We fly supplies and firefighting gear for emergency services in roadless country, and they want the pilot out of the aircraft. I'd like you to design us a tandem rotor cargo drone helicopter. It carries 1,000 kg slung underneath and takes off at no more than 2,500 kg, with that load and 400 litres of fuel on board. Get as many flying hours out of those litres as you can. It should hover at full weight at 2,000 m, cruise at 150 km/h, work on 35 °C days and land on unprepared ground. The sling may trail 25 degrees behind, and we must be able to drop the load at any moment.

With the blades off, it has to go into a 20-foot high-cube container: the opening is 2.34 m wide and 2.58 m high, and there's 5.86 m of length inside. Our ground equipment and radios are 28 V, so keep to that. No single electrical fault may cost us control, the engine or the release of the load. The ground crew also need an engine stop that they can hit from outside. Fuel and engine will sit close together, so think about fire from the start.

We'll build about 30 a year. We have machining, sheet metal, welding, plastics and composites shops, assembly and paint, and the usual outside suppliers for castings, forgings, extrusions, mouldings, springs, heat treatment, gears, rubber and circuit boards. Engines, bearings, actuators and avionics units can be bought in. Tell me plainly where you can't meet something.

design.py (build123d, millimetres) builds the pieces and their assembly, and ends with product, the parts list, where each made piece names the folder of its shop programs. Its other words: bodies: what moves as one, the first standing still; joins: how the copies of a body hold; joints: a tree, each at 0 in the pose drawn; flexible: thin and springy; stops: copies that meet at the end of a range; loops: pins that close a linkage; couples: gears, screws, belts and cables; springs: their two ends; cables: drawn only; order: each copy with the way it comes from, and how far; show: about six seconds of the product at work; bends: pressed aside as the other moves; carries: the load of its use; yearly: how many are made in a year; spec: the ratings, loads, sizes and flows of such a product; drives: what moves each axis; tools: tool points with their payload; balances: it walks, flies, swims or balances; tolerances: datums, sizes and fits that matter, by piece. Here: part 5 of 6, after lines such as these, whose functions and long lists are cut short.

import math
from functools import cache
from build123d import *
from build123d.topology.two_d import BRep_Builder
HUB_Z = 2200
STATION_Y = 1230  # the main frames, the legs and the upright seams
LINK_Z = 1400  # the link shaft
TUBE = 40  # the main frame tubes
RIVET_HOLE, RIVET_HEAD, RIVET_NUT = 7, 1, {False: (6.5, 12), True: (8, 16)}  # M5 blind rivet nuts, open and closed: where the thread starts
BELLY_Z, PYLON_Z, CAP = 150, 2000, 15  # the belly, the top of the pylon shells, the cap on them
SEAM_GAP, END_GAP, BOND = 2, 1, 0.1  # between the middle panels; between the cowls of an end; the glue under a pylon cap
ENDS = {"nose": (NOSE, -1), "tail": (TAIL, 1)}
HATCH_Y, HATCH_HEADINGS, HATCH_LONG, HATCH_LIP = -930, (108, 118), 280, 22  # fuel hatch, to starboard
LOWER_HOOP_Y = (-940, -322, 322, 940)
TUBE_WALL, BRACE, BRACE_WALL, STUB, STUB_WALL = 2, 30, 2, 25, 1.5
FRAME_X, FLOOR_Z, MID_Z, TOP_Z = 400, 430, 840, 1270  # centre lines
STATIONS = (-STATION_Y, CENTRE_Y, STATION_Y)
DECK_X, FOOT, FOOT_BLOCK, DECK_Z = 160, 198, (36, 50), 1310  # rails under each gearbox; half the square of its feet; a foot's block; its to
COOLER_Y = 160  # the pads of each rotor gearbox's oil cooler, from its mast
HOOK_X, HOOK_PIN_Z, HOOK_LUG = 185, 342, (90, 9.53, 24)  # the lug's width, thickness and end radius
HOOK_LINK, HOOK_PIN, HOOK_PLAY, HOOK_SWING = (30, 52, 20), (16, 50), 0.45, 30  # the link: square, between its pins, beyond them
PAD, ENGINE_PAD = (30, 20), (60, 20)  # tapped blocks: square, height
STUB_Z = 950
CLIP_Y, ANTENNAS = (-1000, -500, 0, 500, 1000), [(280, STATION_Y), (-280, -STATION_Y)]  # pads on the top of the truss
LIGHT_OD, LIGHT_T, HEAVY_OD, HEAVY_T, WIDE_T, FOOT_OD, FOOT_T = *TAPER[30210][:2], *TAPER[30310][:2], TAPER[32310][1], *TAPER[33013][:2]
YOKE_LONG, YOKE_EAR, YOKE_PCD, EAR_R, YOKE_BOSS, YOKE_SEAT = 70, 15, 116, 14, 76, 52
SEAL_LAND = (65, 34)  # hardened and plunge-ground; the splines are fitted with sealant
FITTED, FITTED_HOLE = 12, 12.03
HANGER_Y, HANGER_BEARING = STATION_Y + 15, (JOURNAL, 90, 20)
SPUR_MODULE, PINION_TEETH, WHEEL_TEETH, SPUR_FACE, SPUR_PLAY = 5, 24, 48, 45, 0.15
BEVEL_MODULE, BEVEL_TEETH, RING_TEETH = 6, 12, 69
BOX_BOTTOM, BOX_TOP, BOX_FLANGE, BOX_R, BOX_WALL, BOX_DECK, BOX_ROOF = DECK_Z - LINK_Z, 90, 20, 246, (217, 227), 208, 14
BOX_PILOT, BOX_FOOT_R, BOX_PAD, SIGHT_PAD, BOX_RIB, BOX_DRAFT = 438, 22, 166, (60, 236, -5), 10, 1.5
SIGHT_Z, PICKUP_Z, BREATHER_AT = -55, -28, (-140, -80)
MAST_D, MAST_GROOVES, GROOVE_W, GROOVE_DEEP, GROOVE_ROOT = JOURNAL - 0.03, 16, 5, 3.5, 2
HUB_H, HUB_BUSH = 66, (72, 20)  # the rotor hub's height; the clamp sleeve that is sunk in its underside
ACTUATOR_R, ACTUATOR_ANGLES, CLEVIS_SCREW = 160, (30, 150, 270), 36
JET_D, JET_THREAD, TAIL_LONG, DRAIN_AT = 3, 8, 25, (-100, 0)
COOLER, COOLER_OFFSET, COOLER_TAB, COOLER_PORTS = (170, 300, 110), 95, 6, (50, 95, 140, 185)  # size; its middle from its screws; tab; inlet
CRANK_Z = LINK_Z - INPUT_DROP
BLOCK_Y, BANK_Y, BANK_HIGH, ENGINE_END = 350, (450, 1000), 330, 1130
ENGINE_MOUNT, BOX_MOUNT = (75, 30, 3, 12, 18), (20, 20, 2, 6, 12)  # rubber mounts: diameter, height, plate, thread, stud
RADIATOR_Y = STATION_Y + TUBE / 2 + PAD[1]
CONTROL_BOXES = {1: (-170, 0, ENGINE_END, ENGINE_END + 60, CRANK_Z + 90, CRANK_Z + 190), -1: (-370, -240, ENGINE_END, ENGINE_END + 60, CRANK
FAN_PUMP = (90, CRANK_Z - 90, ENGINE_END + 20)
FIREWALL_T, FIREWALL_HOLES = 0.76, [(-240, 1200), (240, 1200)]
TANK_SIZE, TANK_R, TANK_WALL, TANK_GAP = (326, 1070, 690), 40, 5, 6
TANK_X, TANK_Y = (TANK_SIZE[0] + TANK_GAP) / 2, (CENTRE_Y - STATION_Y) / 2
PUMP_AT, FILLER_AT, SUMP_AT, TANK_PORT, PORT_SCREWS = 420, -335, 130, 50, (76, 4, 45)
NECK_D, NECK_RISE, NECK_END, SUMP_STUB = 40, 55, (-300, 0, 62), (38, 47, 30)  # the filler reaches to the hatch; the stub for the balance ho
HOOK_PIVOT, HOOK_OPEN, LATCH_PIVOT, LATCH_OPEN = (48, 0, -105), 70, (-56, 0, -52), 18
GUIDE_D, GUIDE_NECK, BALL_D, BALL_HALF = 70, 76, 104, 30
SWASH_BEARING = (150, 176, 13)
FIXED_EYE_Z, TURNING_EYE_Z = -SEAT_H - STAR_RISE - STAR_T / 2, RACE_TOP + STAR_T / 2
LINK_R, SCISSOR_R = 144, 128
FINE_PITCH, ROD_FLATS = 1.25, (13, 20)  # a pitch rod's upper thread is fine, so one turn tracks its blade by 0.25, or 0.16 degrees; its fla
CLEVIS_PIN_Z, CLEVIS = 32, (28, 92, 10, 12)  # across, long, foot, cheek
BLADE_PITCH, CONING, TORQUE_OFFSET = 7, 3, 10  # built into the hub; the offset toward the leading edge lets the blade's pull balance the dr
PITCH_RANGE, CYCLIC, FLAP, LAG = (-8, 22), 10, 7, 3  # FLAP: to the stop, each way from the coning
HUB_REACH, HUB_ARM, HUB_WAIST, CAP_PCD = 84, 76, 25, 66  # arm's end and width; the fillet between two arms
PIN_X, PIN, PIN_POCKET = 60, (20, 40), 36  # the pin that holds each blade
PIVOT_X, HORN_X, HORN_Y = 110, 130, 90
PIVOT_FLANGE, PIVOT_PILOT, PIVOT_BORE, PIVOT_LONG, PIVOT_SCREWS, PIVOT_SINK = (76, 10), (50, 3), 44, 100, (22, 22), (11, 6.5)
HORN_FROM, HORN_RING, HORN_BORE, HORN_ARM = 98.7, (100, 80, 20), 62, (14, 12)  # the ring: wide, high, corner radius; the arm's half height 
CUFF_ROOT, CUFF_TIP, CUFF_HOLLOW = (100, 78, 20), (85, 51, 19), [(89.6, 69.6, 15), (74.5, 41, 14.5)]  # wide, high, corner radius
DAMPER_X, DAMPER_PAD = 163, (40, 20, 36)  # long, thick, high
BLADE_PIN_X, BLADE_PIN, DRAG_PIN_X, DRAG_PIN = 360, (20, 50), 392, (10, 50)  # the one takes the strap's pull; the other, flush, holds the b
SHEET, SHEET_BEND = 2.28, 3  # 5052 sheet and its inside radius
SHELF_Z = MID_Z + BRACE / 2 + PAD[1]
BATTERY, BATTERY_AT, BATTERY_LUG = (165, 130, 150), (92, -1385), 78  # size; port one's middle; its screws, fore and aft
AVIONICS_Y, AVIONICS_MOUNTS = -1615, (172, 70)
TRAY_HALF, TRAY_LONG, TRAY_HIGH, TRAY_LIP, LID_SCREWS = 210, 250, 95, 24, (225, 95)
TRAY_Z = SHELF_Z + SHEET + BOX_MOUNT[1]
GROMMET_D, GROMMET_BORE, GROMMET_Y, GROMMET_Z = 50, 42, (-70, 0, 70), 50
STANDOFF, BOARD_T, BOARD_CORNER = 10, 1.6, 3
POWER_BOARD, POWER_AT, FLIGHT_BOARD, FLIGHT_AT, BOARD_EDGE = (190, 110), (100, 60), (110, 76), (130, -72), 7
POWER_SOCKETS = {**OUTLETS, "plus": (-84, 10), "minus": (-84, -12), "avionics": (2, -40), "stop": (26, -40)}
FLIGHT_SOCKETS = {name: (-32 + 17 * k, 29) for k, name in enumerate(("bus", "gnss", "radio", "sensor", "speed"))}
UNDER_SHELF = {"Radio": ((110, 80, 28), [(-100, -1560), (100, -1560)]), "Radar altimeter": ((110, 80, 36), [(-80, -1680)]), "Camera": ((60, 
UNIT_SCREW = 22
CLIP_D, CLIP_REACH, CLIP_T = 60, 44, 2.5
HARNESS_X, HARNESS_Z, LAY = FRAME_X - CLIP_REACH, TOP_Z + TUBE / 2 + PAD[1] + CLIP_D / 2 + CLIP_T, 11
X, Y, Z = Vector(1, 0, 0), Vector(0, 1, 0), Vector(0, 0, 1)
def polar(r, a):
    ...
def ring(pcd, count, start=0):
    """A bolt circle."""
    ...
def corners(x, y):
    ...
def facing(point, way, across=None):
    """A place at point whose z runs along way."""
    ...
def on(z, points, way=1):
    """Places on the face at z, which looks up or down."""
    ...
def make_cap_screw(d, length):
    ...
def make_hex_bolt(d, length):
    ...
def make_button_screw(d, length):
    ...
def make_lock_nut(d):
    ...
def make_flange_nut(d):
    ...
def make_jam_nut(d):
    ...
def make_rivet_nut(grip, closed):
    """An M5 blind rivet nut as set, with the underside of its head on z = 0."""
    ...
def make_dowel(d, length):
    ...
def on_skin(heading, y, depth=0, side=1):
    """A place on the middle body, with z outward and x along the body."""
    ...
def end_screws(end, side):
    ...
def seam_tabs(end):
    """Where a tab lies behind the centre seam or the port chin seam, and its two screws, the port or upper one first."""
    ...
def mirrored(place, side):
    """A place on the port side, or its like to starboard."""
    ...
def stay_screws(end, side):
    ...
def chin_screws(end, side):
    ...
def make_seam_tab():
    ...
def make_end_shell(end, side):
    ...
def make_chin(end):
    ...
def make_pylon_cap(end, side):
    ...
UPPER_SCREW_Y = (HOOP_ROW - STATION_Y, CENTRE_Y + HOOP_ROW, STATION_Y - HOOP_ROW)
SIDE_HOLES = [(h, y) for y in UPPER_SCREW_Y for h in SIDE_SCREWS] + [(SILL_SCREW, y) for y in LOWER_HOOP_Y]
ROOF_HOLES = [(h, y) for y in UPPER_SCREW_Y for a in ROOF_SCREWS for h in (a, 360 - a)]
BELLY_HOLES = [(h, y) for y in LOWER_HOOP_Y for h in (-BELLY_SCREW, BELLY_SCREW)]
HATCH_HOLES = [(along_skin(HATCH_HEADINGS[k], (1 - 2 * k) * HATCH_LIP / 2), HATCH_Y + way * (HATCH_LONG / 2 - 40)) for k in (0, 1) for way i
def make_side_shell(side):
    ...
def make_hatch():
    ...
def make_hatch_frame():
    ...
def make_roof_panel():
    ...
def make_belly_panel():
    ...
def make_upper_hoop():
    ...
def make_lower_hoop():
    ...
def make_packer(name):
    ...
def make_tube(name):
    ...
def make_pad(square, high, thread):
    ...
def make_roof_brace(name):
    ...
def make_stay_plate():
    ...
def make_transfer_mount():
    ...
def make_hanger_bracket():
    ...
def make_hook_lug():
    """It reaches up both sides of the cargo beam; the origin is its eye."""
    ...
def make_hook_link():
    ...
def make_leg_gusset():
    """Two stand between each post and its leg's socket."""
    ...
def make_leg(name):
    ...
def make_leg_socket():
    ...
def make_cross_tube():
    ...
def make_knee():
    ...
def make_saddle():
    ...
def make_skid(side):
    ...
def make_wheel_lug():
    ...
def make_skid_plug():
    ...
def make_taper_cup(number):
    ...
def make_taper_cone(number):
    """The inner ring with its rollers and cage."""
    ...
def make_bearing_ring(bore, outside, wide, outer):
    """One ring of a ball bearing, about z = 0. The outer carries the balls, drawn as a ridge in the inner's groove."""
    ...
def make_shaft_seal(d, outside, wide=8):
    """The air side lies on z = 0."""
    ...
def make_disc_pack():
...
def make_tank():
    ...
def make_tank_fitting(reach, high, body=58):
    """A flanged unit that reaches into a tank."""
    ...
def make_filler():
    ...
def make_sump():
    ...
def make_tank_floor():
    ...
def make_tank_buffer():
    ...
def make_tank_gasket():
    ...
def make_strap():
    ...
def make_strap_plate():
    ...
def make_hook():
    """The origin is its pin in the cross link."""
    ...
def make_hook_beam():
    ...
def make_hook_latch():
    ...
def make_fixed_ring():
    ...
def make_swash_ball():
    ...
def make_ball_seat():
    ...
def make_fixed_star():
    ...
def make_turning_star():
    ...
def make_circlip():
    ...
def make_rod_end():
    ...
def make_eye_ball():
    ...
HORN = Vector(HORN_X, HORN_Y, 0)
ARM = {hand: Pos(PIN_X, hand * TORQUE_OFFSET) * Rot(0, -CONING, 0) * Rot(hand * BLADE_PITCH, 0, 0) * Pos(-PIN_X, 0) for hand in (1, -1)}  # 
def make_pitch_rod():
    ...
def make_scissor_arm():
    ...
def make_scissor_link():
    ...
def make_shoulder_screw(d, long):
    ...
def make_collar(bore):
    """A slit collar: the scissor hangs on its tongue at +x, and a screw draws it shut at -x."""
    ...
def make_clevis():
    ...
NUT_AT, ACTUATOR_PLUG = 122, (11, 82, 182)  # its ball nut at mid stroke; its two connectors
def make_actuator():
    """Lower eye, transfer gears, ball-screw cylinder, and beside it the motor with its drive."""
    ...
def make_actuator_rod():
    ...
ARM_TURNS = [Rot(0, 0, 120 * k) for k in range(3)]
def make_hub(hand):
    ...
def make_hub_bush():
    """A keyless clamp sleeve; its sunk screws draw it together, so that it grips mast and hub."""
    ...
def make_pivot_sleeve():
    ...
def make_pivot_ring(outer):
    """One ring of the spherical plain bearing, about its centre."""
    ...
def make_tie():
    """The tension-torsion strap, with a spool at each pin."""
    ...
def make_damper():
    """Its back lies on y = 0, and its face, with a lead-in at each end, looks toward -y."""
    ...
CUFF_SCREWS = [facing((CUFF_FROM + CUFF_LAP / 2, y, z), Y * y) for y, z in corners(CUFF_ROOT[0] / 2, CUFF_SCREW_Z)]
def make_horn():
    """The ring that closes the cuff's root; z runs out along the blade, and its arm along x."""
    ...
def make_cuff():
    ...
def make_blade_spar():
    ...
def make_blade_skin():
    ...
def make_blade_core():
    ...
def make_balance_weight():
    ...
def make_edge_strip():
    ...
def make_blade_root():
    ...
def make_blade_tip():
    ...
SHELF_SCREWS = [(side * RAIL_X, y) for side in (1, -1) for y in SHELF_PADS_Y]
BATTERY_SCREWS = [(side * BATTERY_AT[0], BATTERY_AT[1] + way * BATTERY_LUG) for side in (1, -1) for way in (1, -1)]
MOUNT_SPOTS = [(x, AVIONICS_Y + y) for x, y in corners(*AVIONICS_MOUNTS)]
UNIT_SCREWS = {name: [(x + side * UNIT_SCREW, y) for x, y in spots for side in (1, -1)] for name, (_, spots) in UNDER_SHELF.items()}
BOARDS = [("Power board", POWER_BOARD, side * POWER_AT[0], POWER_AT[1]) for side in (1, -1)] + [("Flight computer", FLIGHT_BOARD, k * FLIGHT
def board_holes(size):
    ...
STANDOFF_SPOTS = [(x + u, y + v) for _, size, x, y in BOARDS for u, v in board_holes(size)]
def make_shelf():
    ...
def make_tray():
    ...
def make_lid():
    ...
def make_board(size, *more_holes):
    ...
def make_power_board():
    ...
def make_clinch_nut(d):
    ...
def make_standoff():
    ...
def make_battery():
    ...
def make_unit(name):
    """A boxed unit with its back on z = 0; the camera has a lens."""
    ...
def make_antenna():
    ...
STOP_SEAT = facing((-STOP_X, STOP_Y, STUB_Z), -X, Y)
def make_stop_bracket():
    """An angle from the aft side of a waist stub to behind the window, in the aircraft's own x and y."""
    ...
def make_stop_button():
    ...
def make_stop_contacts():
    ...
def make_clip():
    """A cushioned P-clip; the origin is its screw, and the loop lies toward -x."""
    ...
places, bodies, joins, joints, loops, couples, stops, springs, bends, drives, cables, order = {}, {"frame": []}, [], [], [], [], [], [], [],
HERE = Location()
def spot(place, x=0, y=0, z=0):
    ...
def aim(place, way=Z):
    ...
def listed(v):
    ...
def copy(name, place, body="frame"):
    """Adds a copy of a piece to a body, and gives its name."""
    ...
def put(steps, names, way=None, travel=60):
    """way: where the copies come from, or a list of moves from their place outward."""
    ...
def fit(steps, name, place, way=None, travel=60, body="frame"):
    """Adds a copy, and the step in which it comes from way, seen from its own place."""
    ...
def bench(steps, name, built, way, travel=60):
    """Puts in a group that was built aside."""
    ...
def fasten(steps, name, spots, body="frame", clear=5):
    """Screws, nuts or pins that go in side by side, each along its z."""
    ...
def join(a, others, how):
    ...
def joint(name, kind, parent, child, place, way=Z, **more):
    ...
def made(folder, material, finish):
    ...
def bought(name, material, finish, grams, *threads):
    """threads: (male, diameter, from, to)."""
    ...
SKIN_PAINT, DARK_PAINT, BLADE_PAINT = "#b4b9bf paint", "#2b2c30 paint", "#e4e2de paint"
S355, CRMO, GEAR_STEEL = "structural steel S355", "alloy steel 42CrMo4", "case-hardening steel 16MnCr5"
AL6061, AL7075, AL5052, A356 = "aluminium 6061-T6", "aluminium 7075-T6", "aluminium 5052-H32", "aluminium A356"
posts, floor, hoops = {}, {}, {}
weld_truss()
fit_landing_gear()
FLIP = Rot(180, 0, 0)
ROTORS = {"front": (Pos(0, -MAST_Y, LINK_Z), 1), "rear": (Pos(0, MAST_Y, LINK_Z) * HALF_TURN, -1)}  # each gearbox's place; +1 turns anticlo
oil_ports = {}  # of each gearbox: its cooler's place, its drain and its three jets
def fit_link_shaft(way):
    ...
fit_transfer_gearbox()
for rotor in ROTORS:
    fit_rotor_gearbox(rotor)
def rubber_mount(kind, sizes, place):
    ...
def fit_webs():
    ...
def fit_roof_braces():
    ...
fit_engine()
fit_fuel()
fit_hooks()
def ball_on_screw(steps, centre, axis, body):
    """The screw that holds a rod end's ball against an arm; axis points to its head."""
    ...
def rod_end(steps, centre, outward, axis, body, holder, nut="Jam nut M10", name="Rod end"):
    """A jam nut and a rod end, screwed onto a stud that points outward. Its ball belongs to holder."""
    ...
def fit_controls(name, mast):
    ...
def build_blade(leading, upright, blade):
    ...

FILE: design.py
def fit_arm(name, k, arm, leading):
    """Pivot sleeve, cuff, strap and blade."""
    hand, rotor, blade, steps = ROTORS[name][1], f"{name} rotor", f"{name} blade {k + 1}", []
    face, pivot = (arm * facing(X * x, X, Y) for x in (HUB_REACH, PIVOT_X))
    sleeve = fit(order, "Pivot sleeve", face, Z, 20, rotor)
    fasten(order, "Cap screw M6x16", [face * p for p in on(PIVOT_FLANGE[1] - PIVOT_SINK[1], corners(*PIVOT_SCREWS))], rotor, PIVOT_LONG)
    cuff = fit(steps, "Cuff", leading, body=blade)
    pads = [fit(steps, "Lag damper", arm * side * Pos(DAMPER_X, CUFF_HOLLOW[0][0] / 2 - BOND), -X, 70, blade) for side in (HERE, FLIP)]
    join(cuff, pads, "glue")
    bends.extend([pad, sleeve] for pad in pads)
    horn = fit(steps, "Horn ring", leading * facing(X * HORN_FROM, X, Y), -Z, 30, blade)
    for place in CUFF_SCREWS:
        fasten(steps, "Button screw M5x12", [leading * place], blade)
    rings = [copy("Pivot bearing outer ring", pivot, blade), copy("Pivot bearing inner ring", pivot, rotor)]
    put(steps, rings, aim(pivot, -Z), 40)
    join(horn, rings[0], "press")
    bench(order, f"{name} cuff {k + 1}", steps, aim(face), PIVOT_LONG)
    strap = fit(order, "Blade strap", arm, X, 380, blade)
    springs.append({"copy": strap, "from": [rotor, listed(spot(arm, PIN_X))], "to": [blade, listed(spot(arm, BLADE_PIN_X))]})
    fit(order, "Hub pin", arm * Pos(PIN_X, 0, -PIN[1] / 2), Z, 100, rotor)
    fasten(order, "Lock nut M16", [arm * Pos(PIN_X, 0, -PIN[1] / 2) * FLIP], rotor)
    root, steps = build_blade(leading, arm, blade)
    bench(order, blade, steps, aim(face), 90)
    fit(order, "Blade pin", arm * Pos(BLADE_PIN_X, 0, CUFF_TIP[1] / 2 - BLADE_PIN[1]), Z, 85, blade)
    fasten(order, "Flange nut M16", [arm * Pos(BLADE_PIN_X, 0, -CUFF_TIP[1] / 2) * FLIP], blade)
    join(root, fasten(order, "Dowel 10x50", [arm * Pos(DRAG_PIN_X, 0, -DRAG_PIN[1] / 2)], blade, 25), "press")
    flap, lag = ("tilt", "lean") if k else ("lean", "tilt")  # the ball's two cross axes, as they lie for this blade
    # In flight the blade's pull and lift hold it off its stops
    joint(blade, "ball", rotor, blade, arm * Pos(PIVOT_X, 0, 0), X * hand, holds_by="load",
          range={"turn": [PITCH_RANGE[0] - CYCLIC - BLADE_PITCH, PITCH_RANGE[1] + CYCLIC - BLADE_PITCH], flap: [-FLAP, FLAP], lag: [-LAG, LAG]})
    stops.extend({"joint": f"{blade}.{flap}", "at": end, "between": [horn, sleeve]} for end in (-FLAP, FLAP))
    return blade


def fit_head(name, star_place, mast):
    (box, hand), rotor, turning = ROTORS[name], f"{name} rotor", f"{name} turning ring"
    head = Pos(0, box.position.Y, HUB_Z) * Rot(0, 0, -90)
    arms = [head * turn * ARM[hand] for turn in ARM_TURNS]
    bush = fit(order, "Hub clamp bush", head * Pos(0, 0, -HUB_H / 2), Z, 110, rotor)
    hub = fit(order, f"{name.title()} hub", head, Z, 90, rotor)
    join(bush, [mast, hub], "clamp")
    cap = head * Pos(0, 0, HUB_H / 2)
    fit(order, "Mast cap", cap, Z, 20, rotor)
    fasten(order, "Cap screw M6x16", [cap * p for p in on(8, ring(CAP_PCD, 3))], rotor)
    fasten(order, "Hex bolt M16x40", [cap * Pos(0, 0, 8)], rotor)
    for k, arm in enumerate(arms):
        leading, link = arm if hand > 0 else arm * FLIP, f"{name} pitch link {k + 1}"  # the rear blades are the front ones turned over
        blade = fit_arm(name, k, arm, leading)
        star_arm, steps = star_place * ARM_TURNS[k], []
        low, high, low_axis, high_axis = spot(star_arm, LINK_R, 0, TURNING_EYE_Z), spot(leading, *HORN), aim(star_arm, -Y), aim(arm, X)
        up = (high - low).normalized()
        fit(steps, "Pitch rod", facing((low + high) / 2, up), body=link)
        rod_end(steps, low, -up, low_axis, link, turning)
        rod_end(steps, high, up, high_axis, link, blade, "Fine jam nut M10", "Fine rod end")
        free = low_axis.cross(high_axis).normalized()  # along the faces of star and horn
        bench(order, link, steps, [(low_axis + high_axis).normalized() * 10, free * math.copysign(30, free.Z), aim(leading, Y) * 60, Z * 400])
        ball_on_screw(order, low, low_axis, turning)
        ball_on_screw(order, high, high_axis, blade)
        joint(link, "ball", turning, link, facing(low, up), range=[-18, 18])
        loops.append({"between": [link, blade], "at": listed(high), "type": "ball"})


for way in (-1, 1):
    fit_link_shaft(way)
fit_webs()
fit_roof_braces()
for number, rotor in enumerate(ROTORS, 1):
    fit_head(rotor, fit_controls(rotor, f"Mast-{number}"), f"Mast-{number}")


DAMPER = "laminated elastomeric damper pad 40 x 36 x 20 with PTFE face, 1800 N/mm, loss factor 0.5"
TIE = f"tension-torsion strap, stainless wire wound on two spools and cast in urethane rubber, {BLADE_PIN_X - PIN_X} between bores of {PIN[0]}, breaks at 300 kN, 30 degrees of twist each way"
PIVOT = "sealed spherical plain bearing 50 x 70 x 20, steel on PTFE fabric, 8 degrees of tilt"
FINE_END = f"female rod end M10 x {FINE_PITCH}, bore 10, wide ball for 20 degrees of tilt, 14 kN"
ACTUATOR = "dual-channel ball-screw servo actuator 28 V, 250 W 12.5 A and 1.1 kN on either channel, stroke 100, with two drives, encoders and CAN ports, and a brake that holds without current"


SHELF, TRAY = Pos(0, 0, SHELF_Z), Pos(0, AVIONICS_Y, TRAY_Z)


def clinch(steps, sheet, name, spots):
    join(sheet, fasten(steps, name, spots), "press")


def fit_electrics():
    steps = []
    shelf = fit(steps, "Shelf", SHELF)
    clinch(steps, shelf, "Clinch nut M6", [SHELF * p for p in on(0, BATTERY_SCREWS + MOUNT_SPOTS, -1)])
    for name, (_, spots) in UNDER_SHELF.items():
        fasten(steps, name, [SHELF * p for p in on(0, spots, -1)])
        fasten(steps, "Button screw M4x8", [SHELF * p for p in on(SHEET, UNIT_SCREWS[name])])
    bench(order, "shelf", steps, [Z * 2, -Y * 1100])
    fasten(order, "Cap screw M8x20", [SHELF * p for p in on(SHEET, SHELF_SCREWS)])
    for side in (1, -1):
        put(order, copy("Battery", SHELF * Pos(side * BATTERY_AT[0], BATTERY_AT[1], SHEET)), [Z * 15, X * side * 600])
    fasten(order, "Cap screw M6x12", [SHELF * p for p in on(SHEET + 5, BATTERY_SCREWS)])
    for x, y in MOUNT_SPOTS:
        rubber_mount("Box", BOX_MOUNT, SHELF * Pos(x, y, SHEET))
    steps = []
    tray = fit(steps, "Avionics tray", TRAY)
    clinch(steps, tray, "Standoff", [TRAY * p for p in on(0, STANDOFF_SPOTS)])
    clinch(steps, tray, "Clinch nut M4", [TRAY * p for p in on(TRAY_HIGH - SHEET, corners(*LID_SCREWS), -1)])
    for side in (1, -1):
        clinch_at = [TRAY * facing((side * (TRAY_HALF - SHEET), y, GROMMET_Z), X * side) for y in GROMMET_Y]
        join(tray, fasten(steps, "Box grommet", clinch_at), "snap")
    bench(order, "avionics tray", steps, [Z * 5, X * 800])
    fasten(order, "Button screw M6x8", [TRAY * p for p in on(SHEET, corners(*AVIONICS_MOUNTS))])
    for name, size, x, y in BOARDS:
        board = TRAY * Pos(x, y, STANDOFF)
        fit(order, name, board, Z, 120)
        fasten(order, "Button screw M4x8", [board * p for p in on(BOARD_T, board_holes(size))])
    put(order, copy("Avionics lid", TRAY * Pos(0, 0, TRAY_HIGH)), [Z * 5, X * 800])
    fasten(order, "Button screw M4x8", [TRAY * p for p in on(TRAY_HIGH + SHEET, corners(*LID_SCREWS))])
    fit(order, "Stop button", STOP_SEAT, Z, 30)
    fit(order, "Stop contacts", STOP_SEAT, -Z, 30)
    rail_top = TOP_Z + TUBE / 2 + PAD[1]
    for x, y in ANTENNAS:
        put(order, copy("Satellite antenna", Pos(x, y, rail_top)), [Z * 20, Y * math.copysign(150, y), Z * 400])
    for side in (1, -1):
        clips = [Pos(side * FRAME_X, y, rail_top) * Rot(0, 0, 90 - 90 * side) for y in CLIP_Y]
        fasten(order, "Harness clip", clips)
        fasten(order, "Cap screw M8x20", [place * Pos(0, 0, CLIP_T) for place in clips])


fit_electrics()


# ======================================================================== Cables and hoses
def cable(d, *corners_, finish="black rubber", last="frame"):
    """A cable along straight runs, with each corner rounded; its last point may lie on another body."""
    points = [Vector(p) for p in corners_]
    points = points[:1] + [b for a, b in zip(points, points[1:]) if (b - a).length > 1]
    through = []
    for k, (a, b) in enumerate(zip(points, points[1:])):
        way, room = (b - a).normalized(), min(4.5 * d, (b - a).length / (2 if 0 < k < len(points) - 2 else 1))
        for p in (a + way * room * (k > 0), b - way * room * (k < len(points) - 2)):
            if not through or (p - Vector(through[-1][1])).length > 1:
                through.append(["frame", listed(p), listed(way)])
    through[-1][0] = last
    cables.append({"d": d, "finish": finish, "through": through})


def socket(board, name):
    """From a socket straight up: boards 0 and 1 are the power boards, 2 to 4 the flight computers."""
    u, v = (POWER_SOCKETS if board < 2 else FLIGHT_SOCKETS)[name]
    return [spot(TRAY, BOARDS[board][2] + u, BOARDS[board][3] + v, z) for z in (STANDOFF + BOARD_T, GROMMET_Z + 15)]


# Up to thirteen cables lie side by side in a bundle, whichever way it runs
LAYS = [Vector(*v) * LAY * way for v in ((0, 0, 0), (1, -1, 0), (1, 0, -1), (0, 1, -1), (2, -1, -1), (1, -2, 1), (1, 1, -2)) for way in (1, -1)][1:]
HOSE = "#3a3d44 rubber"
taken = {}


def bundled(key, side, points):
    """Points in the next free place of a bundle."""
    taken[side, key] = taken.get((side, key), -1) + 1
    return [Vector(side * x, y, z) + LAYS[taken[side, key]] for x, y, z in points]


def outlet(side, grommet, *onward):
    """Out of the box through a grommet, and on."""
    y, z = AVIONICS_Y + GROMMET_Y[grommet], TRAY_Z + GROMMET_Z
    return bundled(grommet, side, [(TRAY_HALF - 35, y, z), (HARNESS_X, y, z), *[(x, y if at is None else at, high) for x, at, high in onward]])


def trunk(side, first, last):
    """Along the clips on the upper longeron."""
    return bundled("trunk", side, [(HARNESS_X, y, HARNESS_Z) for y in (first, last)])


def aft(side, to, grommet=2):
    return outlet(side, grommet) + trunk(side, AVIONICS_Y + GROMMET_Y[grommet], to)


def forward(side, grommet=1):
    return outlet(side, grommet, (HARNESS_X, None, TOP_Z + 100), (280, -1800, TOP_Z + 150))


def down(side):
    return outlet(side, 0, (HARNESS_X, None, SHELF_Z - 90))


def round_mast(rotor, first, last, r, rise=35):
    """Round a gearbox, above its case."""
    count = max(round(abs(last - first) / 40), 1)
    return [spot(ROTORS[rotor][0], *polar(r, first + (last - first) * k / count), BOX_TOP + rise) for k in range(count + 1)]


def lay_cables():
    z = CRANK_Z
    for board, (side, own) in enumerate(((1, "rear"), (-1, "front"))):
        run = lambda rotor, *grommet: aft(side, STATION_Y + 150, *grommet) if rotor == "rear" else forward(side, *grommet)
        for rotor, (box, _) in ROTORS.items():
            for k, angle in enumerate(ACTUATOR_ANGLES, 1):
                plug = box * Rot(0, 0, angle) * Pos(ACTUATOR_R + side * ACTUATOR_PLUG[0], ACTUATOR_PLUG[1], BOX_TOP + CLEVIS_PIN_Z + ACTUATOR_PLUG[2])
                way = round_mast(rotor, 125, angle + 39, 222 + 10 * k) if rotor == own else round_mast(rotor, 55, angle + 39 - 360 * (k == 3), 222 + 10 * k, 47)[k == 1:]
                cable(8, *socket(board, f"{rotor} {k}"), *run(rotor), *way, spot(plug, 0, 45), plug.position, last=f"{rotor} actuator {k} case")
        cable(5, *socket(2 + 2 * board, "speed"), *run(own, 0), *round_mast(own, 125, 250, 222), *[spot(ROTORS[own][0], 0, y, PICKUP_Z) for y in (-320, -SIGHT_PAD[1] - 30)])
        for k, (pole, finish) in enumerate((("plus", "red rubber"), ("minus", "black rubber"))):  # 25 mm2
            bus, starter = (spot(SHELF, side * (BATTERY_AT[0] + x + 30 * k), BATTERY_AT[1] - 38, SHEET + BATTERY[2] + 16) for x in (-45, 15))
            cable(10, *socket(board, pole), *outlet(side, 1, (HARNESS_X, None, bus.Z + 90)), bus + Z * 90, bus, finish=finish)
            x0, x1, y0, _, _, top = CONTROL_BOXES[side]
            stud = Vector((x0 + x1) / 2 - 15 + 30 * k, y0 + 20 + 20 * k, top)
            cable(10, starter, starter + Z * 60, (side * 305, starter.Y + 60 * k, TOP_Z - 120), (side * 305, starter.Y + 60 * k, HARNESS_Z), *trunk(side, -1290, 1050), (max(side * 330, stud.X), stud.Y, stud.Z + 90), stud + Z * 90, stud, finish=finish)
        cable(6, *socket(board, "engine"), *aft(side, 330), (side * 40, 360, z + 260), (side * 40, BANK_Y[0], z + 260))
        hook = Vector(side * HOOK_X - 20, 70, HOOK_PIN_Z - HOOK_LINK[1] - 47)
        cable(6, *socket(board, "hook"), *aft(side, 140), (side * 340, 190, TOP_Z - 60), (side * 340, 190, hook.Z), hook + Y * 120, hook, last=f"{('port', 'starboard')[board]} hook swing")
        pump = Vector(side * TANK_X, TANK_Y + PUMP_AT, TANK_Z + TANK_SIZE[2] + RIVET_HEAD + 22)
        wall_x, wall_z = side * FIREWALL_HOLES[1][0], FIREWALL_HOLES[1][1]
        cable(6, *socket(board, "pump"), *outlet(side, 1, (HARNESS_X, None, wall_z - 30)), (wall_x, -1400, wall_z), (wall_x, -1120, wall_z), (wall_x, -1050, wall_z + 45), (pump.X, pump.Y - 14, wall_z + 45), pump - Y * 14)
        radio = spot(SHELF, side * 100, UNDER_SHELF["Radio"][1][0][1] + 50, -14)
        cable(5, *socket(2 + 2 * board, "radio"), *down(side), radio + Vector(0, 40, -76), radio + Y * 40, radio)
        name = ("Camera", "Radar altimeter")[board]
        unit = spot(SHELF, *UNDER_SHELF[name][1][0], -14) + Y * (UNDER_SHELF[name][0][1] / 2 + 10)
        cable(5, *socket(2 + 2 * board, "sensor"), *down(side), unit + Vector(0, 20, -76), unit + Y * 20, unit)
        cable(5, *socket(board, "stop"), *aft(side, 200, 0), *[(320, 250, TOP_Z - 10)] * (side > 0), (-320, 250 + 8 * side, TOP_Z - 10), (-320, 250 + 8 * side, STUB_Z), *[spot(STOP_SEAT, side * 10, 0, deep) for deep in (-110, -47)])
        antenna = Vector(*ANTENNAS[board], TOP_Z + TUBE / 2 + PAD[1] + 7)
        way = aft(side, antenna.Y - 120, 0) if side > 0 else outlet(side, 0, (HARNESS_X, None, TOP_Z + 100))
        cable(5, *socket(2 + 2 * board, "gnss"), *way, antenna - Y * 70, antenna - Y * 15)
        for computer in (2, 3, 4):
            cable(5, *socket(board, "avionics"), *socket(computer, "bus")[::-1])
        ways = {"transfer": [*aft(side, 20), (side * 330, 60, TOP_Z - 60), (side * 330, 0, 660)], "front": outlet(side, 1, (HARNESS_X, None, 1000)),
                "rear": [*aft(side, STATION_Y + 110), (side * 430, 1420, TOP_Z + 30), (side * 430, 1500, 1000), (side * 300, 1900, 1000)]}
        for name, way in ways.items():
            cable(6, *socket(board, "coolers"), *way, *[spot(oil_ports[name][0], 0, 0, COOLER[2] + up) + X * side * 15 for up in (80, 0)])
    ends = [Vector(side * HOOK_X - 20, 70, HOOK_PIN_Z - HOOK_LINK[1] - 37) for side in (1, -1)]
    cable(6, ends[0], ends[0] + Y * 100, ends[1] + Y * 100, ends[1], last="starboard hook swing")  # each bus to the other hook's backup release
    cables[-1]["through"][0][0] = "port hook swing"
    caliper = Vector(-112, -HANGER_Y + HANGER_FACE - YOKE_EAR + 80, LINK_Z)
    cable(6, *socket(1, "brake"), *aft(-1, -1100, 0), caliper + Vector(-100, 60, 0), caliper + Y * 60, caliper)


def lay_hoses():
    z = CRANK_Z
    for side in (1, -1):
        pump, (wall_x, wall_z) = Vector(side * TANK_X, TANK_Y + PUMP_AT + 12, TANK_Z + TANK_SIZE[2] + RIVET_HEAD + 22), FIREWALL_HOLES[side > 0]
        cable(12, pump, (pump.X, pump.Y, wall_z), (wall_x, pump.Y + 50, wall_z), (wall_x, 70, wall_z), (side * 40, 250, wall_z), (side * 40, BANK_Y[0], wall_z), finish=HOSE)  # fuel
        vent = Vector(side * TANK_X, TANK_Y + FILLER_AT, TANK_Z + TANK_SIZE[2] + RIVET_HEAD) + (Vector(0, -29, 18) if side > 0 else Vector(0, -40, NECK_RISE))
        cable(12, vent, (vent.X, -1085, vent.Z), (side * 355, -1085, vent.Z), (side * 355, -1085, 330), (side * 230, -1120, 240), (side * 230, -1120, BELLY_Z), finish=HOSE)  # overboard
    cable(46, *[(side * (TANK_X - SUMP_STUB[1]), TANK_Y + SUMP_AT, TANK_Z - RIVET_HEAD - SUMP_STUB[2]) for side in (1, -1)], finish=HOSE)  # the two tanks fill and drain as one
    coolant, charge = [(38, 85, ENGINE_END, z + 130), (38, -85, BANK_Y[1] + 80, z - 80)], [(25, x, BANK_Y[1], z + 210) for x in (18, 48)]
    for d, x, y, high in coolant + charge:
        cable(d, (x, y, high), (x, RADIATOR_Y, high), finish="#1f3f77 rubber")
    for x in (-15, 15):
        cable(20, *[(FAN_PUMP[0] + x, y, FAN_PUMP[1]) for y in (FAN_PUMP[2], RADIATOR_Y)], finish=HOSE)


def lay_oil_lines():
    """The hose from each gearbox's drain to its cooler, and those to its three jets."""
    for name, (cooler, *tails) in oil_ports.items():
        for k, (tail, y) in enumerate(zip(tails, COOLER_PORTS)):
            tip, lead = (spot(tail, z=TAIL_LONG + out) for out in (0, 45))
            if name == "transfer":
                way = [(20, 125, CRANK_Z + 140)] * (k == 2) + [(COOLER[0] / 2 + 60, y, CRANK_Z + 120 if k == 2 else tip.Z - 60)]
            else:
                inside = [[(-145, 90, -255)], [(-145, COOLER_Y + y, 200)], [(-60, COOLER_Y + y, 175), (-145, COOLER_Y + y, 100)], [(-145, COOLER_Y + y, 133)]][k]
                way = [spot(ROTORS[name][0], *point) for point in inside]
            cable(10, tip, lead, *way, *[spot(cooler, COOLER[0] / 2 + x, y, 45) for x in (60, 15)], finish=HOSE)


lay_cables()
lay_hoses()
lay_oil_lines()


STOP = "ground stop button 22 mm, latching mushroom head, IP67, 2 NC, 28 V 2 A"


def unit_entry(name, grams):
    return bought(name, "aluminium", "#24262a paint", grams, *[(False, 4, (x, 0, 0), (x, 0, 10)) for x in (UNIT_SCREW, -UNIT_SCREW)])


def skin_screws(steps, spots):
    for place in spots:
        fasten(steps, "Button screw M5x12", [place])

def fit_skin():
    for name, stations, rows in (("Upper packer", STATIONS, UPPER_SCREW_Y), ("Lower packer", LOWER_HOOP_Y, LOWER_HOOP_Y)):
        for station, y in zip(stations, rows):
            join(hoops[station], fit(order, name, Pos(0, y, 0), Y if y >= station else -Y, 35), "glue")
    fit(order, "Belly panel", HERE, -Z, 120)
    skin_screws(order, [on_skin(h, y) for h, y in BELLY_HOLES])
    for side, name in ((1, "port"), (-1, "starboard")):
        steps = []
        panel = fit(steps, f"Side shell {name}", HERE)
        if side < 0:
            join(panel, fit(steps, "Hatch frame", HERE, X, 30), "glue")
            fit(steps, "Fuel hatch", HERE, aim(on_skin(sum(HATCH_HEADINGS) / 2, 0, 0, side)), 30)
            skin_screws(steps, [on_skin(h, y, 0, side) for h, y in HATCH_HOLES])
            bench(order, "starboard side", steps, -X, 500)
        else:
            put(order, panel, X, 500)
        skin_screws(order, [on_skin(h, y, 0, side) for h, y in SIDE_HOLES])
    fit(order, "Roof panel", HERE, Z, 100)
    skin_screws(order, [on_skin(h, y) for h, y in ROOF_HOLES])
    for end in ENDS:  # each cowl comes off by its screws, with the rotors in place
        centre, chin = seam_tabs(end)
        for side, name in ((1, "port"), (-1, "starboard")):
            steps = []
            join(fit(steps, f"{end.title()} shell {name}", HERE), fit(steps, f"{end.title()} cap {name}", Pos(0, 0, PYLON_Z + BOND), Z, 20), "glue")
            for tab, screws in chin + centre * (side > 0):
                fit(steps, "Seam tab", mirrored(tab, side), -Z, 20)
                skin_screws(steps, [mirrored(screws[0], side)])
            bench(order, f"{end} {name}", steps, X * side, 700)
            skin_screws(order, end_screws(end, side) + stay_screws(end, side))
        skin_screws(order, [screws[1] for _, screws in centre])
        fit(order, f"{end.title()} chin", HERE, -Z, 150)
        skin_screws(order, chin_screws(end, 1) + chin_screws(end, -1))


fit_skin()


TURN = 360 * WHEEL_TEETH / PINION_TEETH * RING_TEETH / BEVEL_TEETH  # degrees of the engine for one turn of the rotors


def controls(front, rear):
    """The strokes of the three actuators of each rotor."""
    return {f"{rotor} actuator {k}": mm for rotor, strokes in zip(ROTORS, (front, rear)) for k, mm in enumerate(strokes, 1)}


def hooks(part, angle):
    return {f"{side} hook{part}": angle for side in ("port", "starboard")}


show = [
    {"move": {"engine": TURN / 4, **controls([20] * 3, [20] * 3)}, "seconds": 0.75, "steady": True},  # lift
    {"move": {"engine": TURN / 2, **controls([14, 14, -8], [0, 0, 22]), **hooks(" trail", 25)}, "seconds": 0.75, "steady": True},  # cyclic; the load trails
    {"move": {"engine": 2 * TURN / 3, **controls([-11] * 3, [-11] * 3)}, "seconds": 0.5, "steady": True},  # land, at flat pitch
    {"move": hooks(" trail", 0), "seconds": 0.6},
    {"move": hooks(" latch", LATCH_OPEN), "seconds": 1.3},
    {"move": hooks("", HOOK_OPEN), "seconds": 0.8},  # let the load go
    {"move": hooks("", 0), "seconds": 0.7},
    {"move": hooks(" latch", 0), "seconds": 1.3},
]

if __name__ == "__main__":
    assembly = Compound(children=[
        *[place * make_end_shell("nose", 1) for place in places["Nose shell port"]],  # Nose shell port
        *[place * make_end_shell("nose", -1) for place in places["Nose shell starboard"]],  # Nose shell starboard
        *[place * make_end_shell("tail", 1) for place in places["Tail shell port"]],  # Tail shell port
        *[place * make_end_shell("tail", -1) for place in places["Tail shell starboard"]],  # Tail shell starboard
        *[place * make_chin("nose") for place in places["Nose chin"]],  # Nose chin
        *[place * make_chin("tail") for place in places["Tail chin"]],  # Tail chin
        *[place * make_pylon_cap("nose", 1) for place in places["Nose cap port"]],  # Nose cap port
        *[place * make_pylon_cap("nose", -1) for place in places["Nose cap starboard"]],  # Nose cap starboard
        *[place * make_pylon_cap("tail", 1) for place in places["Tail cap port"]],  # Tail cap port
        *[place * make_pylon_cap("tail", -1) for place in places["Tail cap starboard"]],  # Tail cap starboard
        *[place * make_side_shell(1) for place in places["Side shell port"]],  # Side shell port
        *[place * make_side_shell(-1) for place in places["Side shell starboard"]],  # Side shell starboard
        *[place * make_roof_panel() for place in places["Roof panel"]],  # Roof panel
        *[place * make_belly_panel() for place in places["Belly panel"]],  # Belly panel
        *[place * make_hatch() for place in places["Fuel hatch"]],  # Fuel hatch
        *[place * make_hatch_frame() for place in places["Hatch frame"]],  # Hatch frame
        *[place * make_seam_tab() for place in places["Seam tab"]],  # Seam tab
        *[place * make_upper_hoop() for place in places["Upper hoop"]],  # Upper hoop
        *[place * make_lower_hoop() for place in places["Lower hoop"]],  # Lower hoop
        *[place * make_packer("Upper packer") for place in places["Upper packer"]],  # Upper packer
        *[place * make_packer("Lower packer") for place in places["Lower packer"]],  # Lower packer
        *[place * make_tube("Upper longeron") for place in places["Upper longeron"]],  # Upper longeron
        *[place * make_tube("Lower longeron") for place in places["Lower longeron"]],  # Lower longeron
        *[place * make_tube("Post") for place in places["Post"]],  # Post
        *[place * make_tube("Cross member") for place in places["Cross member"]],  # Cross member
        *[place * make_tube("Cargo beam") for place in places["Cargo beam"]],  # Cargo beam
        *[place * make_tube("Engine rail") for place in places["Engine rail"]],  # Engine rail
        *[place * make_tube("Deck rail") for place in places["Deck rail"]],  # Deck rail
        *[place * make_tube("Deck tie") for place in places["Deck tie"]],  # Deck tie
        *[place * make_tube("Shelf arm") for place in places["Shelf arm"]],  # Shelf arm
        *[place * make_tube("Sill stub") for place in places["Sill stub"]],  # Sill stub
        *[place * make_tube("Waist stub") for place in places["Waist stub"]],  # Waist stub
        *[place * make_tube("Shoulder stub") for place in places["Shoulder stub"]],  # Shoulder stub
        *[place * make_tube("Front diagonal") for place in places["Front diagonal"]],  # Front diagonal
        *[place * make_tube("Rear diagonal") for place in places["Rear diagonal"]],  # Rear diagonal
        *[place * make_tube("Floor diagonal") for place in places["Floor diagonal"]],  # Floor diagonal
        *[place * make_tube("End longeron") for place in places["End longeron"]],  # End longeron
        *[place * make_tube("End strut") for place in places["End strut"]],  # End strut
        *[place * make_tube("End diagonal") for place in places["End diagonal"]],  # End diagonal
        *[place * make_tube("Nose stay") for place in places["Nose stay"]],  # Nose stay
        *[place * make_tube("Tail stay") for place in places["Tail stay"]],  # Tail stay
        *[place * make_tube("Pylon stay") for place in places["Pylon stay"]],  # Pylon stay
        *[place * make_stay_plate() for place in places["Stay plate"]],  # Stay plate
        *[place * make_roof_brace("Front roof brace") for place in places["Front roof brace"]],  # Front roof brace
        *[place * make_roof_brace("Rear roof brace") for place in places["Rear roof brace"]],  # Rear roof brace
        *[place * make_pad(*PAD, 8) for place in places["Tapped pad"]],  # Tapped pad
        *[place * make_pad(*ENGINE_PAD, 12) for place in places["Engine pad"]],  # Engine pad
        *[place * make_pad(*FOOT_BLOCK, 14) for place in places["Foot block"]],  # Foot block
        *[place * make_transfer_mount() for place in places["Transfer mount"]],  # Transfer mount
        *[place * make_hanger_bracket() for place in places["Hanger bracket"]],  # Hanger bracket
        *[place * make_hook_lug() for place in places["Hook lug"]],  # Hook lug
        *[place * make_hook_link() for place in places["Hook link"]],  # Hook link
        *[place * make_stop_bracket() for place in places["Stop bracket"]],  # Stop bracket
        *[place * make_leg_gusset() for place in places["Leg gusset"]],  # Leg gusset
        *[place * make_leg_socket() for place in places["Leg socket"]],  # Leg socket
        *[place * make_leg("Front leg") for place in places["Front leg"]],  # Front leg
        *[place * make_leg("Rear leg") for place in places["Rear leg"]],  # Rear leg
        *[place * make_cross_tube() for place in places["Cross tube"]],  # Cross tube
        *[place * make_knee() for place in places["Knee"]],  # Knee
        *[place * make_saddle() for place in places["Saddle"]],  # Saddle
        *[place * make_skid(1) for place in places["Skid"]],  # Skid
        *[place * make_skid(-1) for place in places["Skid starboard"]],  # Skid starboard
        *[place * make_wheel_lug() for place in places["Wheel lug"]],  # Wheel lug
        *[place * make_skid_plug() for place in places["Skid plug"]],  # Skid plug
        *[place * make_transfer_half(True) for place in places["Transfer case"]],  # Transfer case
        *[place * make_transfer_half(False) for place in places["Transfer cover"]],  # Transfer cover
        *[place * make_transfer_shaft("Output shaft") for place in places["Output shaft"]],  # Output shaft
        *[place * make_transfer_shaft("Idler shaft") for place in places["Idler shaft"]],  # Idler shaft
        *[place * make_transfer_shaft("Input pinion") for place in places["Input pinion"]],  # Input pinion
        *[place * make_transfer_wheel() for place in places["Transfer wheel"]],  # Transfer wheel
        *[place * make_drive_yoke() for place in places["Drive yoke"]],  # Drive yoke
        *[place * make_turned("Yoke cap") for place in places["Yoke cap"]],  # Yoke cap
        *[place * make_tube_yoke() for place in places["Tube yoke"]],  # Tube yoke
        *[place * make_spool() for place in places["Engine spool"]],  # Engine spool
        *[place * make_link_tube("Inner link tube") for place in places["Inner link tube"]],  # Inner link tube
        *[place * make_link_tube("Outer link tube") for place in places["Outer link tube"]],  # Outer link tube
        *[place * make_hanger_stub() for place in places["Hanger stub"]],  # Hanger stub
        *[place * make_turned("Hanger housing") for place in places["Hanger housing"]],  # Hanger housing
        *[place * make_brake_disc() for place in places["Brake disc"]],  # Brake disc
        *[place * make_rotor_case() for place in places["Rotor case"]],  # Rotor case
        *[place * make_bottom_cover() for place in places["Bottom cover"]],  # Bottom cover
        *[place * make_turned("Mast sleeve") for place in places["Mast sleeve"]],  # Mast sleeve
        *[place * make_turned("Pinion cartridge") for place in places["Pinion cartridge"]],  # Pinion cartridge
        *[place * make_turned("Pinion spacer") for place in places["Pinion spacer"]],  # Pinion spacer
        *[place * make_turned("Seal carrier") for place in places["Seal carrier"]],  # Seal carrier
        *[place * make_bevel_pinion() for place in places["Bevel pinion"]],  # Bevel pinion
        *[place * make_ring_gear() for place in places["Ring gear"]],  # Ring gear
        *[place * make_gear_hub() for place in places["Gear hub"]],  # Gear hub
        *[place * make_mast() for place in places["Mast"]],  # Mast
        *[place * make_turned("Mast spacer") for place in places["Mast spacer"]],  # Mast spacer
        *[place * make_turned("Mast washer") for place in places["Mast washer"]],  # Mast washer
        *[place * make_taper_cup(30210) for place in places["Bearing 30210 cup"]],  # Bearing 30210 cup
        *[place * make_taper_cone(30210) for place in places["Bearing 30210 cone"]],  # Bearing 30210 cone
        *[place * make_taper_cup(30310) for place in places["Bearing 30310 cup"]],  # Bearing 30310 cup
        *[place * make_taper_cone(30310) for place in places["Bearing 30310 cone"]],  # Bearing 30310 cone
        *[place * make_taper_cup(32310) for place in places["Bearing 32310 cup"]],  # Bearing 32310 cup
        *[place * make_taper_cone(32310) for place in places["Bearing 32310 cone"]],  # Bearing 32310 cone
        *[place * make_taper_cup(33013) for place in places["Bearing 33013 cup"]],  # Bearing 33013 cup
        *[place * make_taper_cone(33013) for place in places["Bearing 33013 cone"]],  # Bearing 33013 cone
        *[place * make_bearing_ring(*HANGER_BEARING, True) for place in places["Hanger bearing outer ring"]],  # Hanger bearing outer ring
        *[place * make_bearing_ring(*HANGER_BEARING, False) for place in places["Hanger bearing inner ring"]],  # Hanger bearing inner ring
        *[place * make_shaft_seal(SEAL_LAND[0], 80) for place in places["Yoke seal"]],  # Yoke seal
        *[place * make_shaft_seal(50, 72) for place in places["Mast seal"]],  # Mast seal
        *[place * make_disc_pack() for place in places["Disc pack"]],  # Disc pack
        *[place * make_shoulder_screw(FITTED, 25) for place in places["Fitted screw 12x25"]],  # Fitted screw 12x25
        *[place * make_shoulder_screw(FITTED, 30) for place in places["Fitted screw 12x30"]],  # Fitted screw 12x30
        *[place * make_caliper() for place in places["Brake caliper"]],  # Brake caliper
        *[place * make_plug(12, 7, 17, 7, 14) for place in places["Breather"]],  # Breather
        *[place * make_hose_tail() for place in places["Hose tail"]],  # Hose tail
        *[place * make_oil_cooler() for place in places["Oil cooler"]],  # Oil cooler
        *[place * make_shim(LIGHT_OD) for place in places["Shim 90"]],  # Shim 90
        *[place * make_shim(FOOT_OD) for place in places["Shim 100"]],  # Shim 100
        *[place * make_shim(HEAVY_OD) for place in places["Shim 110"]],  # Shim 110
        *[place * make_o_ring() for place in places["Cartridge O-ring"]],  # Cartridge O-ring
        *[place * make_plug(20, 14, 24, 8) for place in places["Sight plug"]],  # Sight plug
        *[place * make_plug(12, 9, 17, 6) for place in places["Rigging plug"]],  # Rigging plug
        *[place * make_plug(12, 26, 17, 8, 22) for place in places["Speed pickup"]],  # Speed pickup
        *[place * make_exhaust() for place in places["Exhaust pipe"]],  # Exhaust pipe
        *[place * make_exhaust_flange() for place in places["Exhaust flange"]],  # Exhaust flange
        *[place * make_hood() for place in places["Outlet hood"]],  # Outlet hood
        *[place * make_hood_lid() for place in places["Hood lid"]],  # Hood lid
        *[place * make_firewall() for place in places["Firewall"]],  # Firewall
        *[place * make_web() for place in places["Firewall web"]],  # Firewall web
        *[place * make_tank() for place in places["Fuel tank"]],  # Fuel tank
        *[place * make_tank_gasket() for place in places["Tank gasket"]],  # Tank gasket
        *[place * make_strap() for place in places["Tank strap"]],  # Tank strap
        *[place * make_strap_plate() for place in places["Strap plate"]],  # Strap plate
        *[place * make_tank_floor() for place in places["Tank floor"]],  # Tank floor
        *[place * make_tank_buffer() for place in places["Tank buffer"]],  # Tank buffer
        *[place * make_engine() for place in places["Engine"]],  # Engine
        *[place * make_crank() for place in places["Crankshaft"]],  # Crankshaft
        *[place * make_clutch() for place in places["Clutch"]],  # Clutch
        *[place * make_mount_part(ENGINE_MOUNT, "foot") for place in places["Engine mount foot"]],  # Engine mount foot
        *[place * make_mount_part(ENGINE_MOUNT, "rubber") for place in places["Engine mount rubber"]],  # Engine mount rubber
        *[place * make_mount_part(ENGINE_MOUNT, "top") for place in places["Engine mount top"]],  # Engine mount top
        *[place * make_radiator() for place in places["Radiator"]],  # Radiator
        *[place * make_tunnel("Tunnel sleeve") for place in places["Tunnel sleeve"]],  # Tunnel sleeve
        *[place * make_tunnel("Tunnel end") for place in places["Tunnel end"]],  # Tunnel end
        *[place * make_ferrule(25, 16) for place in places["Firewall ferrule"]],  # Firewall ferrule
        *[place * make_ferrule(CLIP_D + 8, CLIP_D) for place in places["Harness ferrule"]],  # Harness ferrule
        *[place * make_tank_fitting(TANK_SIZE[2] - 15, 22) for place in places["Fuel pump"]],  # Fuel pump
        *[place * make_filler() for place in places["Filler"]],  # Filler
        *[place * make_tank_fitting(30, 30) for place in places["Tank vent"]],  # Tank vent
        *[place * make_sump() for place in places["Tank sump"]],  # Tank sump
        *[place * make_exhaust_jacket() for place in places["Exhaust jacket"]],  # Exhaust jacket
        *[place * make_rivet_nut(TUBE_WALL, False) for place in places["Rivet nut"]],  # Rivet nut
        *[place * make_rivet_nut(TANK_WALL, True) for place in places["Sealed rivet nut"]],  # Sealed rivet nut
        *[place * make_hook() for place in places["Cargo hook"]],  # Cargo hook
        *[place * make_hook_beam() for place in places["Load beam"]],  # Load beam
        *[place * make_hook_latch() for place in places["Hook latch"]],  # Hook latch
        *[place * make_shoulder_screw(*HOOK_PIN) for place in places["Hook pin"]],  # Hook pin
        *[place * make_turned("Swash guide") for place in places["Swash guide"]],  # Swash guide
        *[place * make_swash_ball() for place in places["Swash ball"]],  # Swash ball
        *[place * make_ball_seat() for place in places["Ball seat"]],  # Ball seat
        *[place * make_fixed_ring() for place in places["Fixed ring"]],  # Fixed ring
        *[place * make_turned("Turning ring") for place in places["Turning ring"]],  # Turning ring
        *[place * make_fixed_star() for place in places["Fixed star"]],  # Fixed star
        *[place * make_turning_star() for place in places["Turning star"]],  # Turning star
        *[place * make_collar(GUIDE_NECK) for place in places["Anchor collar"]],  # Anchor collar
        *[place * make_collar(MAST_D) for place in places["Drive collar"]],  # Drive collar
        *[place * make_scissor_link() for place in places["Scissor link"]],  # Scissor link
        *[place * make_scissor_arm() for place in places["Scissor arm"]],  # Scissor arm
        *[place * make_clevis() for place in places["Clevis"]],  # Clevis
        *[place * make_pitch_rod() for place in places["Pitch rod"]],  # Pitch rod
        *[place * make_hub(1) for place in places["Front hub"]],  # Front hub
        *[place * make_hub(-1) for place in places["Rear hub"]],  # Rear hub
        *[place * make_turned("Mast cap") for place in places["Mast cap"]],  # Mast cap
        *[place * make_hub_bush() for place in places["Hub clamp bush"]],  # Hub clamp bush
        *[place * make_shoulder_screw(*PIN) for place in places["Hub pin"]],  # Hub pin
        *[place * make_shoulder_screw(*BLADE_PIN) for place in places["Blade pin"]],  # Blade pin
        *[place * make_pivot_sleeve() for place in places["Pivot sleeve"]],  # Pivot sleeve
        *[place * make_pivot_ring(True) for place in places["Pivot bearing outer ring"]],  # Pivot bearing outer ring
        *[place * make_pivot_ring(False) for place in places["Pivot bearing inner ring"]],  # Pivot bearing inner ring
        *[place * make_tie() for place in places["Blade strap"]],  # Blade strap
        *[place * make_horn() for place in places["Horn ring"]],  # Horn ring
        *[place * make_cuff() for place in places["Cuff"]],  # Cuff
        *[place * make_damper() for place in places["Lag damper"]],  # Lag damper
        *[place * make_blade_root() for place in places["Blade root"]],  # Blade root
        *[place * make_blade_spar() for place in places["Blade spar"]],  # Blade spar
        *[place * make_blade_skin() for place in places["Blade skin"]],  # Blade skin
        *[place * make_blade_core() for place in places["Blade core"]],  # Blade core
        *[place * make_edge_strip() for place in places["Edge strip"]],  # Edge strip
        *[place * make_blade_tip() for place in places["Blade tip"]],  # Blade tip
        *[place * make_balance_weight() for place in places["Balance weight"]],  # Balance weight
        *[place * make_bearing_ring(*SWASH_BEARING, True) for place in places["Swash bearing outer ring"]],  # Swash bearing outer ring
        *[place * make_bearing_ring(*SWASH_BEARING, False) for place in places["Swash bearing inner ring"]],  # Swash bearing inner ring
        *[place * make_shoulder_screw(8, 30) for place in places["Shoulder screw"]],  # Shoulder screw
        *[place * make_circlip() for place in places["Circlip"]],  # Circlip
        *[place * make_rod_end() for place in places["Rod end"]],  # Rod end
        *[place * make_eye_ball() for place in places["Rod end ball"]],  # Rod end ball
        *[place * make_rod_end() for place in places["Fine rod end"]],  # Fine rod end
        *[place * make_eye_ball() for place in places["Fine rod end ball"]],  # Fine rod end ball
        *[place * make_actuator() for place in places["Actuator"]],  # Actuator
        *[place * make_actuator_rod() for place in places["Actuator rod"]],  # Actuator rod
        *[place * make_eye_ball() for place in places["Actuator ball"]],  # Actuator ball
        *[place * make_shelf() for place in places["Shelf"]],  # Shelf
        *[place * make_tray() for place in places["Avionics tray"]],  # Avionics tray
        *[place * make_lid() for place in places["Avionics lid"]],  # Avionics lid
        *[place * make_power_board() for place in places["Power board"]],  # Power board
        *[place * make_board(FLIGHT_BOARD) for place in places["Flight computer"]],  # Flight computer
        *[place * make_mount_part(BOX_MOUNT, "foot") for place in places["Box mount foot"]],  # Box mount foot
        *[place * make_mount_part(BOX_MOUNT, "rubber") for place in places["Box mount rubber"]],  # Box mount rubber
        *[place * make_mount_part(BOX_MOUNT, "top") for place in places["Box mount top"]],  # Box mount top
        *[place * make_grommet(GROMMET_D, GROMMET_BORE, SHEET) for place in places["Box grommet"]],  # Box grommet
        *[place * make_battery() for place in places["Battery"]],  # Battery
        *[place * make_unit("Radio") for place in places["Radio"]],  # Radio
        *[place * make_unit("Radar altimeter") for place in places["Radar altimeter"]],  # Radar altimeter
        *[place * make_unit("Camera") for place in places["Camera"]],  # Camera
        *[place * make_antenna() for place in places["Satellite antenna"]],  # Satellite antenna
        *[place * make_stop_button() for place in places["Stop button"]],  # Stop button
        *[place * make_stop_contacts() for place in places["Stop contacts"]],  # Stop contacts
        *[place * make_clip() for place in places["Harness clip"]],  # Harness clip
        *[place * make_standoff() for place in places["Standoff"]],  # Standoff
        *[place * make_clinch_nut(4) for place in places["Clinch nut M4"]],  # Clinch nut M4
        *[place * make_clinch_nut(6) for place in places["Clinch nut M6"]],  # Clinch nut M6
        *[place * make_cap_screw(6, 12) for place in places["Cap screw M6x12"]],  # Cap screw M6x12
        *[place * make_cap_screw(6, 16) for place in places["Cap screw M6x16"]],  # Cap screw M6x16
        *[place * make_cap_screw(6, 20) for place in places["Cap screw M6x20"]],  # Cap screw M6x20
        *[place * make_cap_screw(6, 35) for place in places["Cap screw M6x35"]],  # Cap screw M6x35
        *[place * make_cap_screw(6, 40) for place in places["Cap screw M6x40"]],  # Cap screw M6x40
        *[place * make_cap_screw(8, 20) for place in places["Cap screw M8x20"]],  # Cap screw M8x20
        *[place * make_cap_screw(8, 25) for place in places["Cap screw M8x25"]],  # Cap screw M8x25
        *[place * make_cap_screw(8, 30) for place in places["Cap screw M8x30"]],  # Cap screw M8x30
        *[place * make_cap_screw(8, 40) for place in places["Cap screw M8x40"]],  # Cap screw M8x40
        *[place * make_cap_screw(10, 25) for place in places["Cap screw M10x25"]],  # Cap screw M10x25
        *[place * make_cap_screw(10, 40) for place in places["Cap screw M10x40"]],  # Cap screw M10x40
        *[place * make_cap_screw(10, 45) for place in places["Cap screw M10x45"]],  # Cap screw M10x45
        *[place * make_cap_screw(12, 25) for place in places["Cap screw M12x25"]],  # Cap screw M12x25
        *[place * make_cap_screw(12, 30) for place in places["Cap screw M12x30"]],  # Cap screw M12x30
        *[place * make_cap_screw(14, 50) for place in places["Cap screw M14x50"]],  # Cap screw M14x50
        *[place * make_hex_bolt(8, 70) for place in places["Hex bolt M8x70"]],  # Hex bolt M8x70
        *[place * make_hex_bolt(8, 75) for place in places["Hex bolt M8x75"]],  # Hex bolt M8x75
        *[place * make_hex_bolt(10, 75) for place in places["Hex bolt M10x75"]],  # Hex bolt M10x75
        *[place * make_hex_bolt(16, 40) for place in places["Hex bolt M16x40"]],  # Hex bolt M16x40
        *[place * make_button_screw(4, 8) for place in places["Button screw M4x8"]],  # Button screw M4x8
        *[place * make_button_screw(5, 12) for place in places["Button screw M5x12"]],  # Button screw M5x12
        *[place * make_button_screw(5, 16) for place in places["Button screw M5x16"]],  # Button screw M5x16
        *[place * make_button_screw(5, 20) for place in places["Button screw M5x20"]],  # Button screw M5x20
        *[place * make_button_screw(6, 8) for place in places["Button screw M6x8"]],  # Button screw M6x8
        *[place * make_lock_nut(8) for place in places["Lock nut M8"]],  # Lock nut M8
        *[place * make_lock_nut(10) for place in places["Lock nut M10"]],  # Lock nut M10
        *[place * make_lock_nut(16) for place in places["Lock nut M16"]],  # Lock nut M16
        *[place * make_flange_nut(10) for place in places["Flange nut M10"]],  # Flange nut M10
        *[place * make_flange_nut(12) for place in places["Flange nut M12"]],  # Flange nut M12
        *[place * make_flange_nut(16) for place in places["Flange nut M16"]],  # Flange nut M16
        *[place * make_jam_nut(10) for place in places["Jam nut M10"]],  # Jam nut M10
        *[place * make_jam_nut(10) for place in places["Fine jam nut M10"]],  # Fine jam nut M10
        *[place * make_dowel(8, 24) for place in places["Dowel 8x24"]],  # Dowel 8x24
        *[place * make_dowel(8, 80) for place in places["Dowel 8x80"]],  # Dowel 8x80
        *[place * make_dowel(*DRAG_PIN) for place in places["Dowel 10x50"]],  # Dowel 10x50
        *[place * make_dowel(12, 30) for place in places["Dowel 12x30"]],  # Dowel 12x30
    ])

product = {
    "name": "Tandem-rotor cargo helicopter",
    "yearly": 30,
    "pieces": {
        "Nose shell port": made("nose_shell_port", "ASA", SKIN_PAINT),
        "Nose shell starboard": made("nose_shell_starboard", "ASA", SKIN_PAINT),
        "Tail shell port": made("tail_shell_port", "ASA", SKIN_PAINT),
        "Tail shell starboard": made("tail_shell_starboard", "ASA", SKIN_PAINT),
        "Nose chin": made("nose_chin", "ASA", SKIN_PAINT),
        "Tail chin": made("tail_chin", "ASA", SKIN_PAINT),
        "Nose cap port": made("nose_cap_port", "ASA", SKIN_PAINT),
        "Nose cap starboard": made("nose_cap_starboard", "ASA", SKIN_PAINT),
        "Tail cap port": made("tail_cap_port", "ASA", SKIN_PAINT),
        "Tail cap starboard": made("tail_cap_starboard", "ASA", SKIN_PAINT),
        "Side shell port": made("side_shell_port", AL5052, SKIN_PAINT),
        "Side shell starboard": made("side_shell_starboard", AL5052, SKIN_PAINT),
        "Roof panel": made("roof_panel", AL5052, SKIN_PAINT),
        "Belly panel": made("belly_panel", AL5052, SKIN_PAINT),
        "Fuel hatch": made("fuel_hatch", AL5052, SKIN_PAINT),
        "Hatch frame": made("hatch_frame", AL5052, "aluminium"),
        "Seam tab": made("seam_tab", AL6061, "aluminium"),
        "Upper hoop": made("upper_hoop", S355, DARK_PAINT),
        "Lower hoop": made("lower_hoop", S355, DARK_PAINT),
        "Upper packer": made("upper_packer", "rubber EPDM", "black rubber"),
        "Lower packer": made("lower_packer", "rubber EPDM", "black rubber"),
        "Upper longeron": made("upper_longeron", S355, DARK_PAINT),
        "Lower longeron": made("lower_longeron", S355, DARK_PAINT),
        "Post": made("post", S355, DARK_PAINT),
        "Cross member": made("cross_member", S355, DARK_PAINT),
        "Cargo beam": made("cargo_beam", S355, DARK_PAINT),
        "Engine rail": made("engine_rail", S355, DARK_PAINT),
        "Deck rail": made("deck_rail", S355, DARK_PAINT),
        "Deck tie": made("deck_tie", S355, DARK_PAINT),
        "Shelf arm": made("shelf_arm", S355, DARK_PAINT),
        "Sill stub": made("sill_stub", S355, DARK_PAINT),
        "Waist stub": made("waist_stub", S355, DARK_PAINT),
        "Shoulder stub": made("shoulder_stub", S355, DARK_PAINT),
        "Front diagonal": made("front_diagonal", S355, DARK_PAINT),
        "Rear diagonal": made("rear_diagonal", S355, DARK_PAINT),
        "Floor diagonal": made("floor_diagonal", S355, DARK_PAINT),
        "End longeron": made("end_longeron", S355, DARK_PAINT),
        "End strut": made("end_strut", S355, DARK_PAINT),
        "End diagonal": made("end_diagonal", S355, DARK_PAINT),
        "Nose stay": made("nose_stay", S355, DARK_PAINT),
        "Tail stay": made("tail_stay", S355, DARK_PAINT),
        "Pylon stay": made("pylon_stay", S355, DARK_PAINT),
        "Stay plate": made("stay_plate", S355, DARK_PAINT),
        "Front roof brace": made("front_roof_brace", AL6061, "aluminium"),
        "Rear roof brace": made("rear_roof_brace", AL6061, "aluminium"),
        "Tapped pad": made("tapped_pad", S355, DARK_PAINT),
        "Engine pad": made("engine_pad", S355, DARK_PAINT),
        "Foot block": made("foot_block", S355, DARK_PAINT),
        "Transfer mount": made("transfer_mount", S355, DARK_PAINT),
        "Hanger bracket": made("hanger_bracket", S355, DARK_PAINT),
        "Hook lug": made("hook_lug", S355, DARK_PAINT),
        "Hook link": made("hook_link", CRMO, "zinc steel"),
        "Stop bracket": made("stop_bracket", S355, DARK_PAINT),
        "Leg gusset": made("leg_gusset", S355, DARK_PAINT),
        "Leg socket": made("leg_socket", S355, DARK_PAINT),
        "Front leg": made("front_leg", CRMO, "#6d6b6e paint"),
        "Rear leg": made("rear_leg", CRMO, "#6d6b6e paint"),
        "Cross tube": made("cross_tube", CRMO, "#6d6b6e paint"),
        "Knee": made("knee", AL7075, "#74767b paint"),
        "Saddle": made("saddle", CRMO, "#6d6b6e paint"),
        "Skid": made("skid", AL7075, "#a3a5a8 paint"),
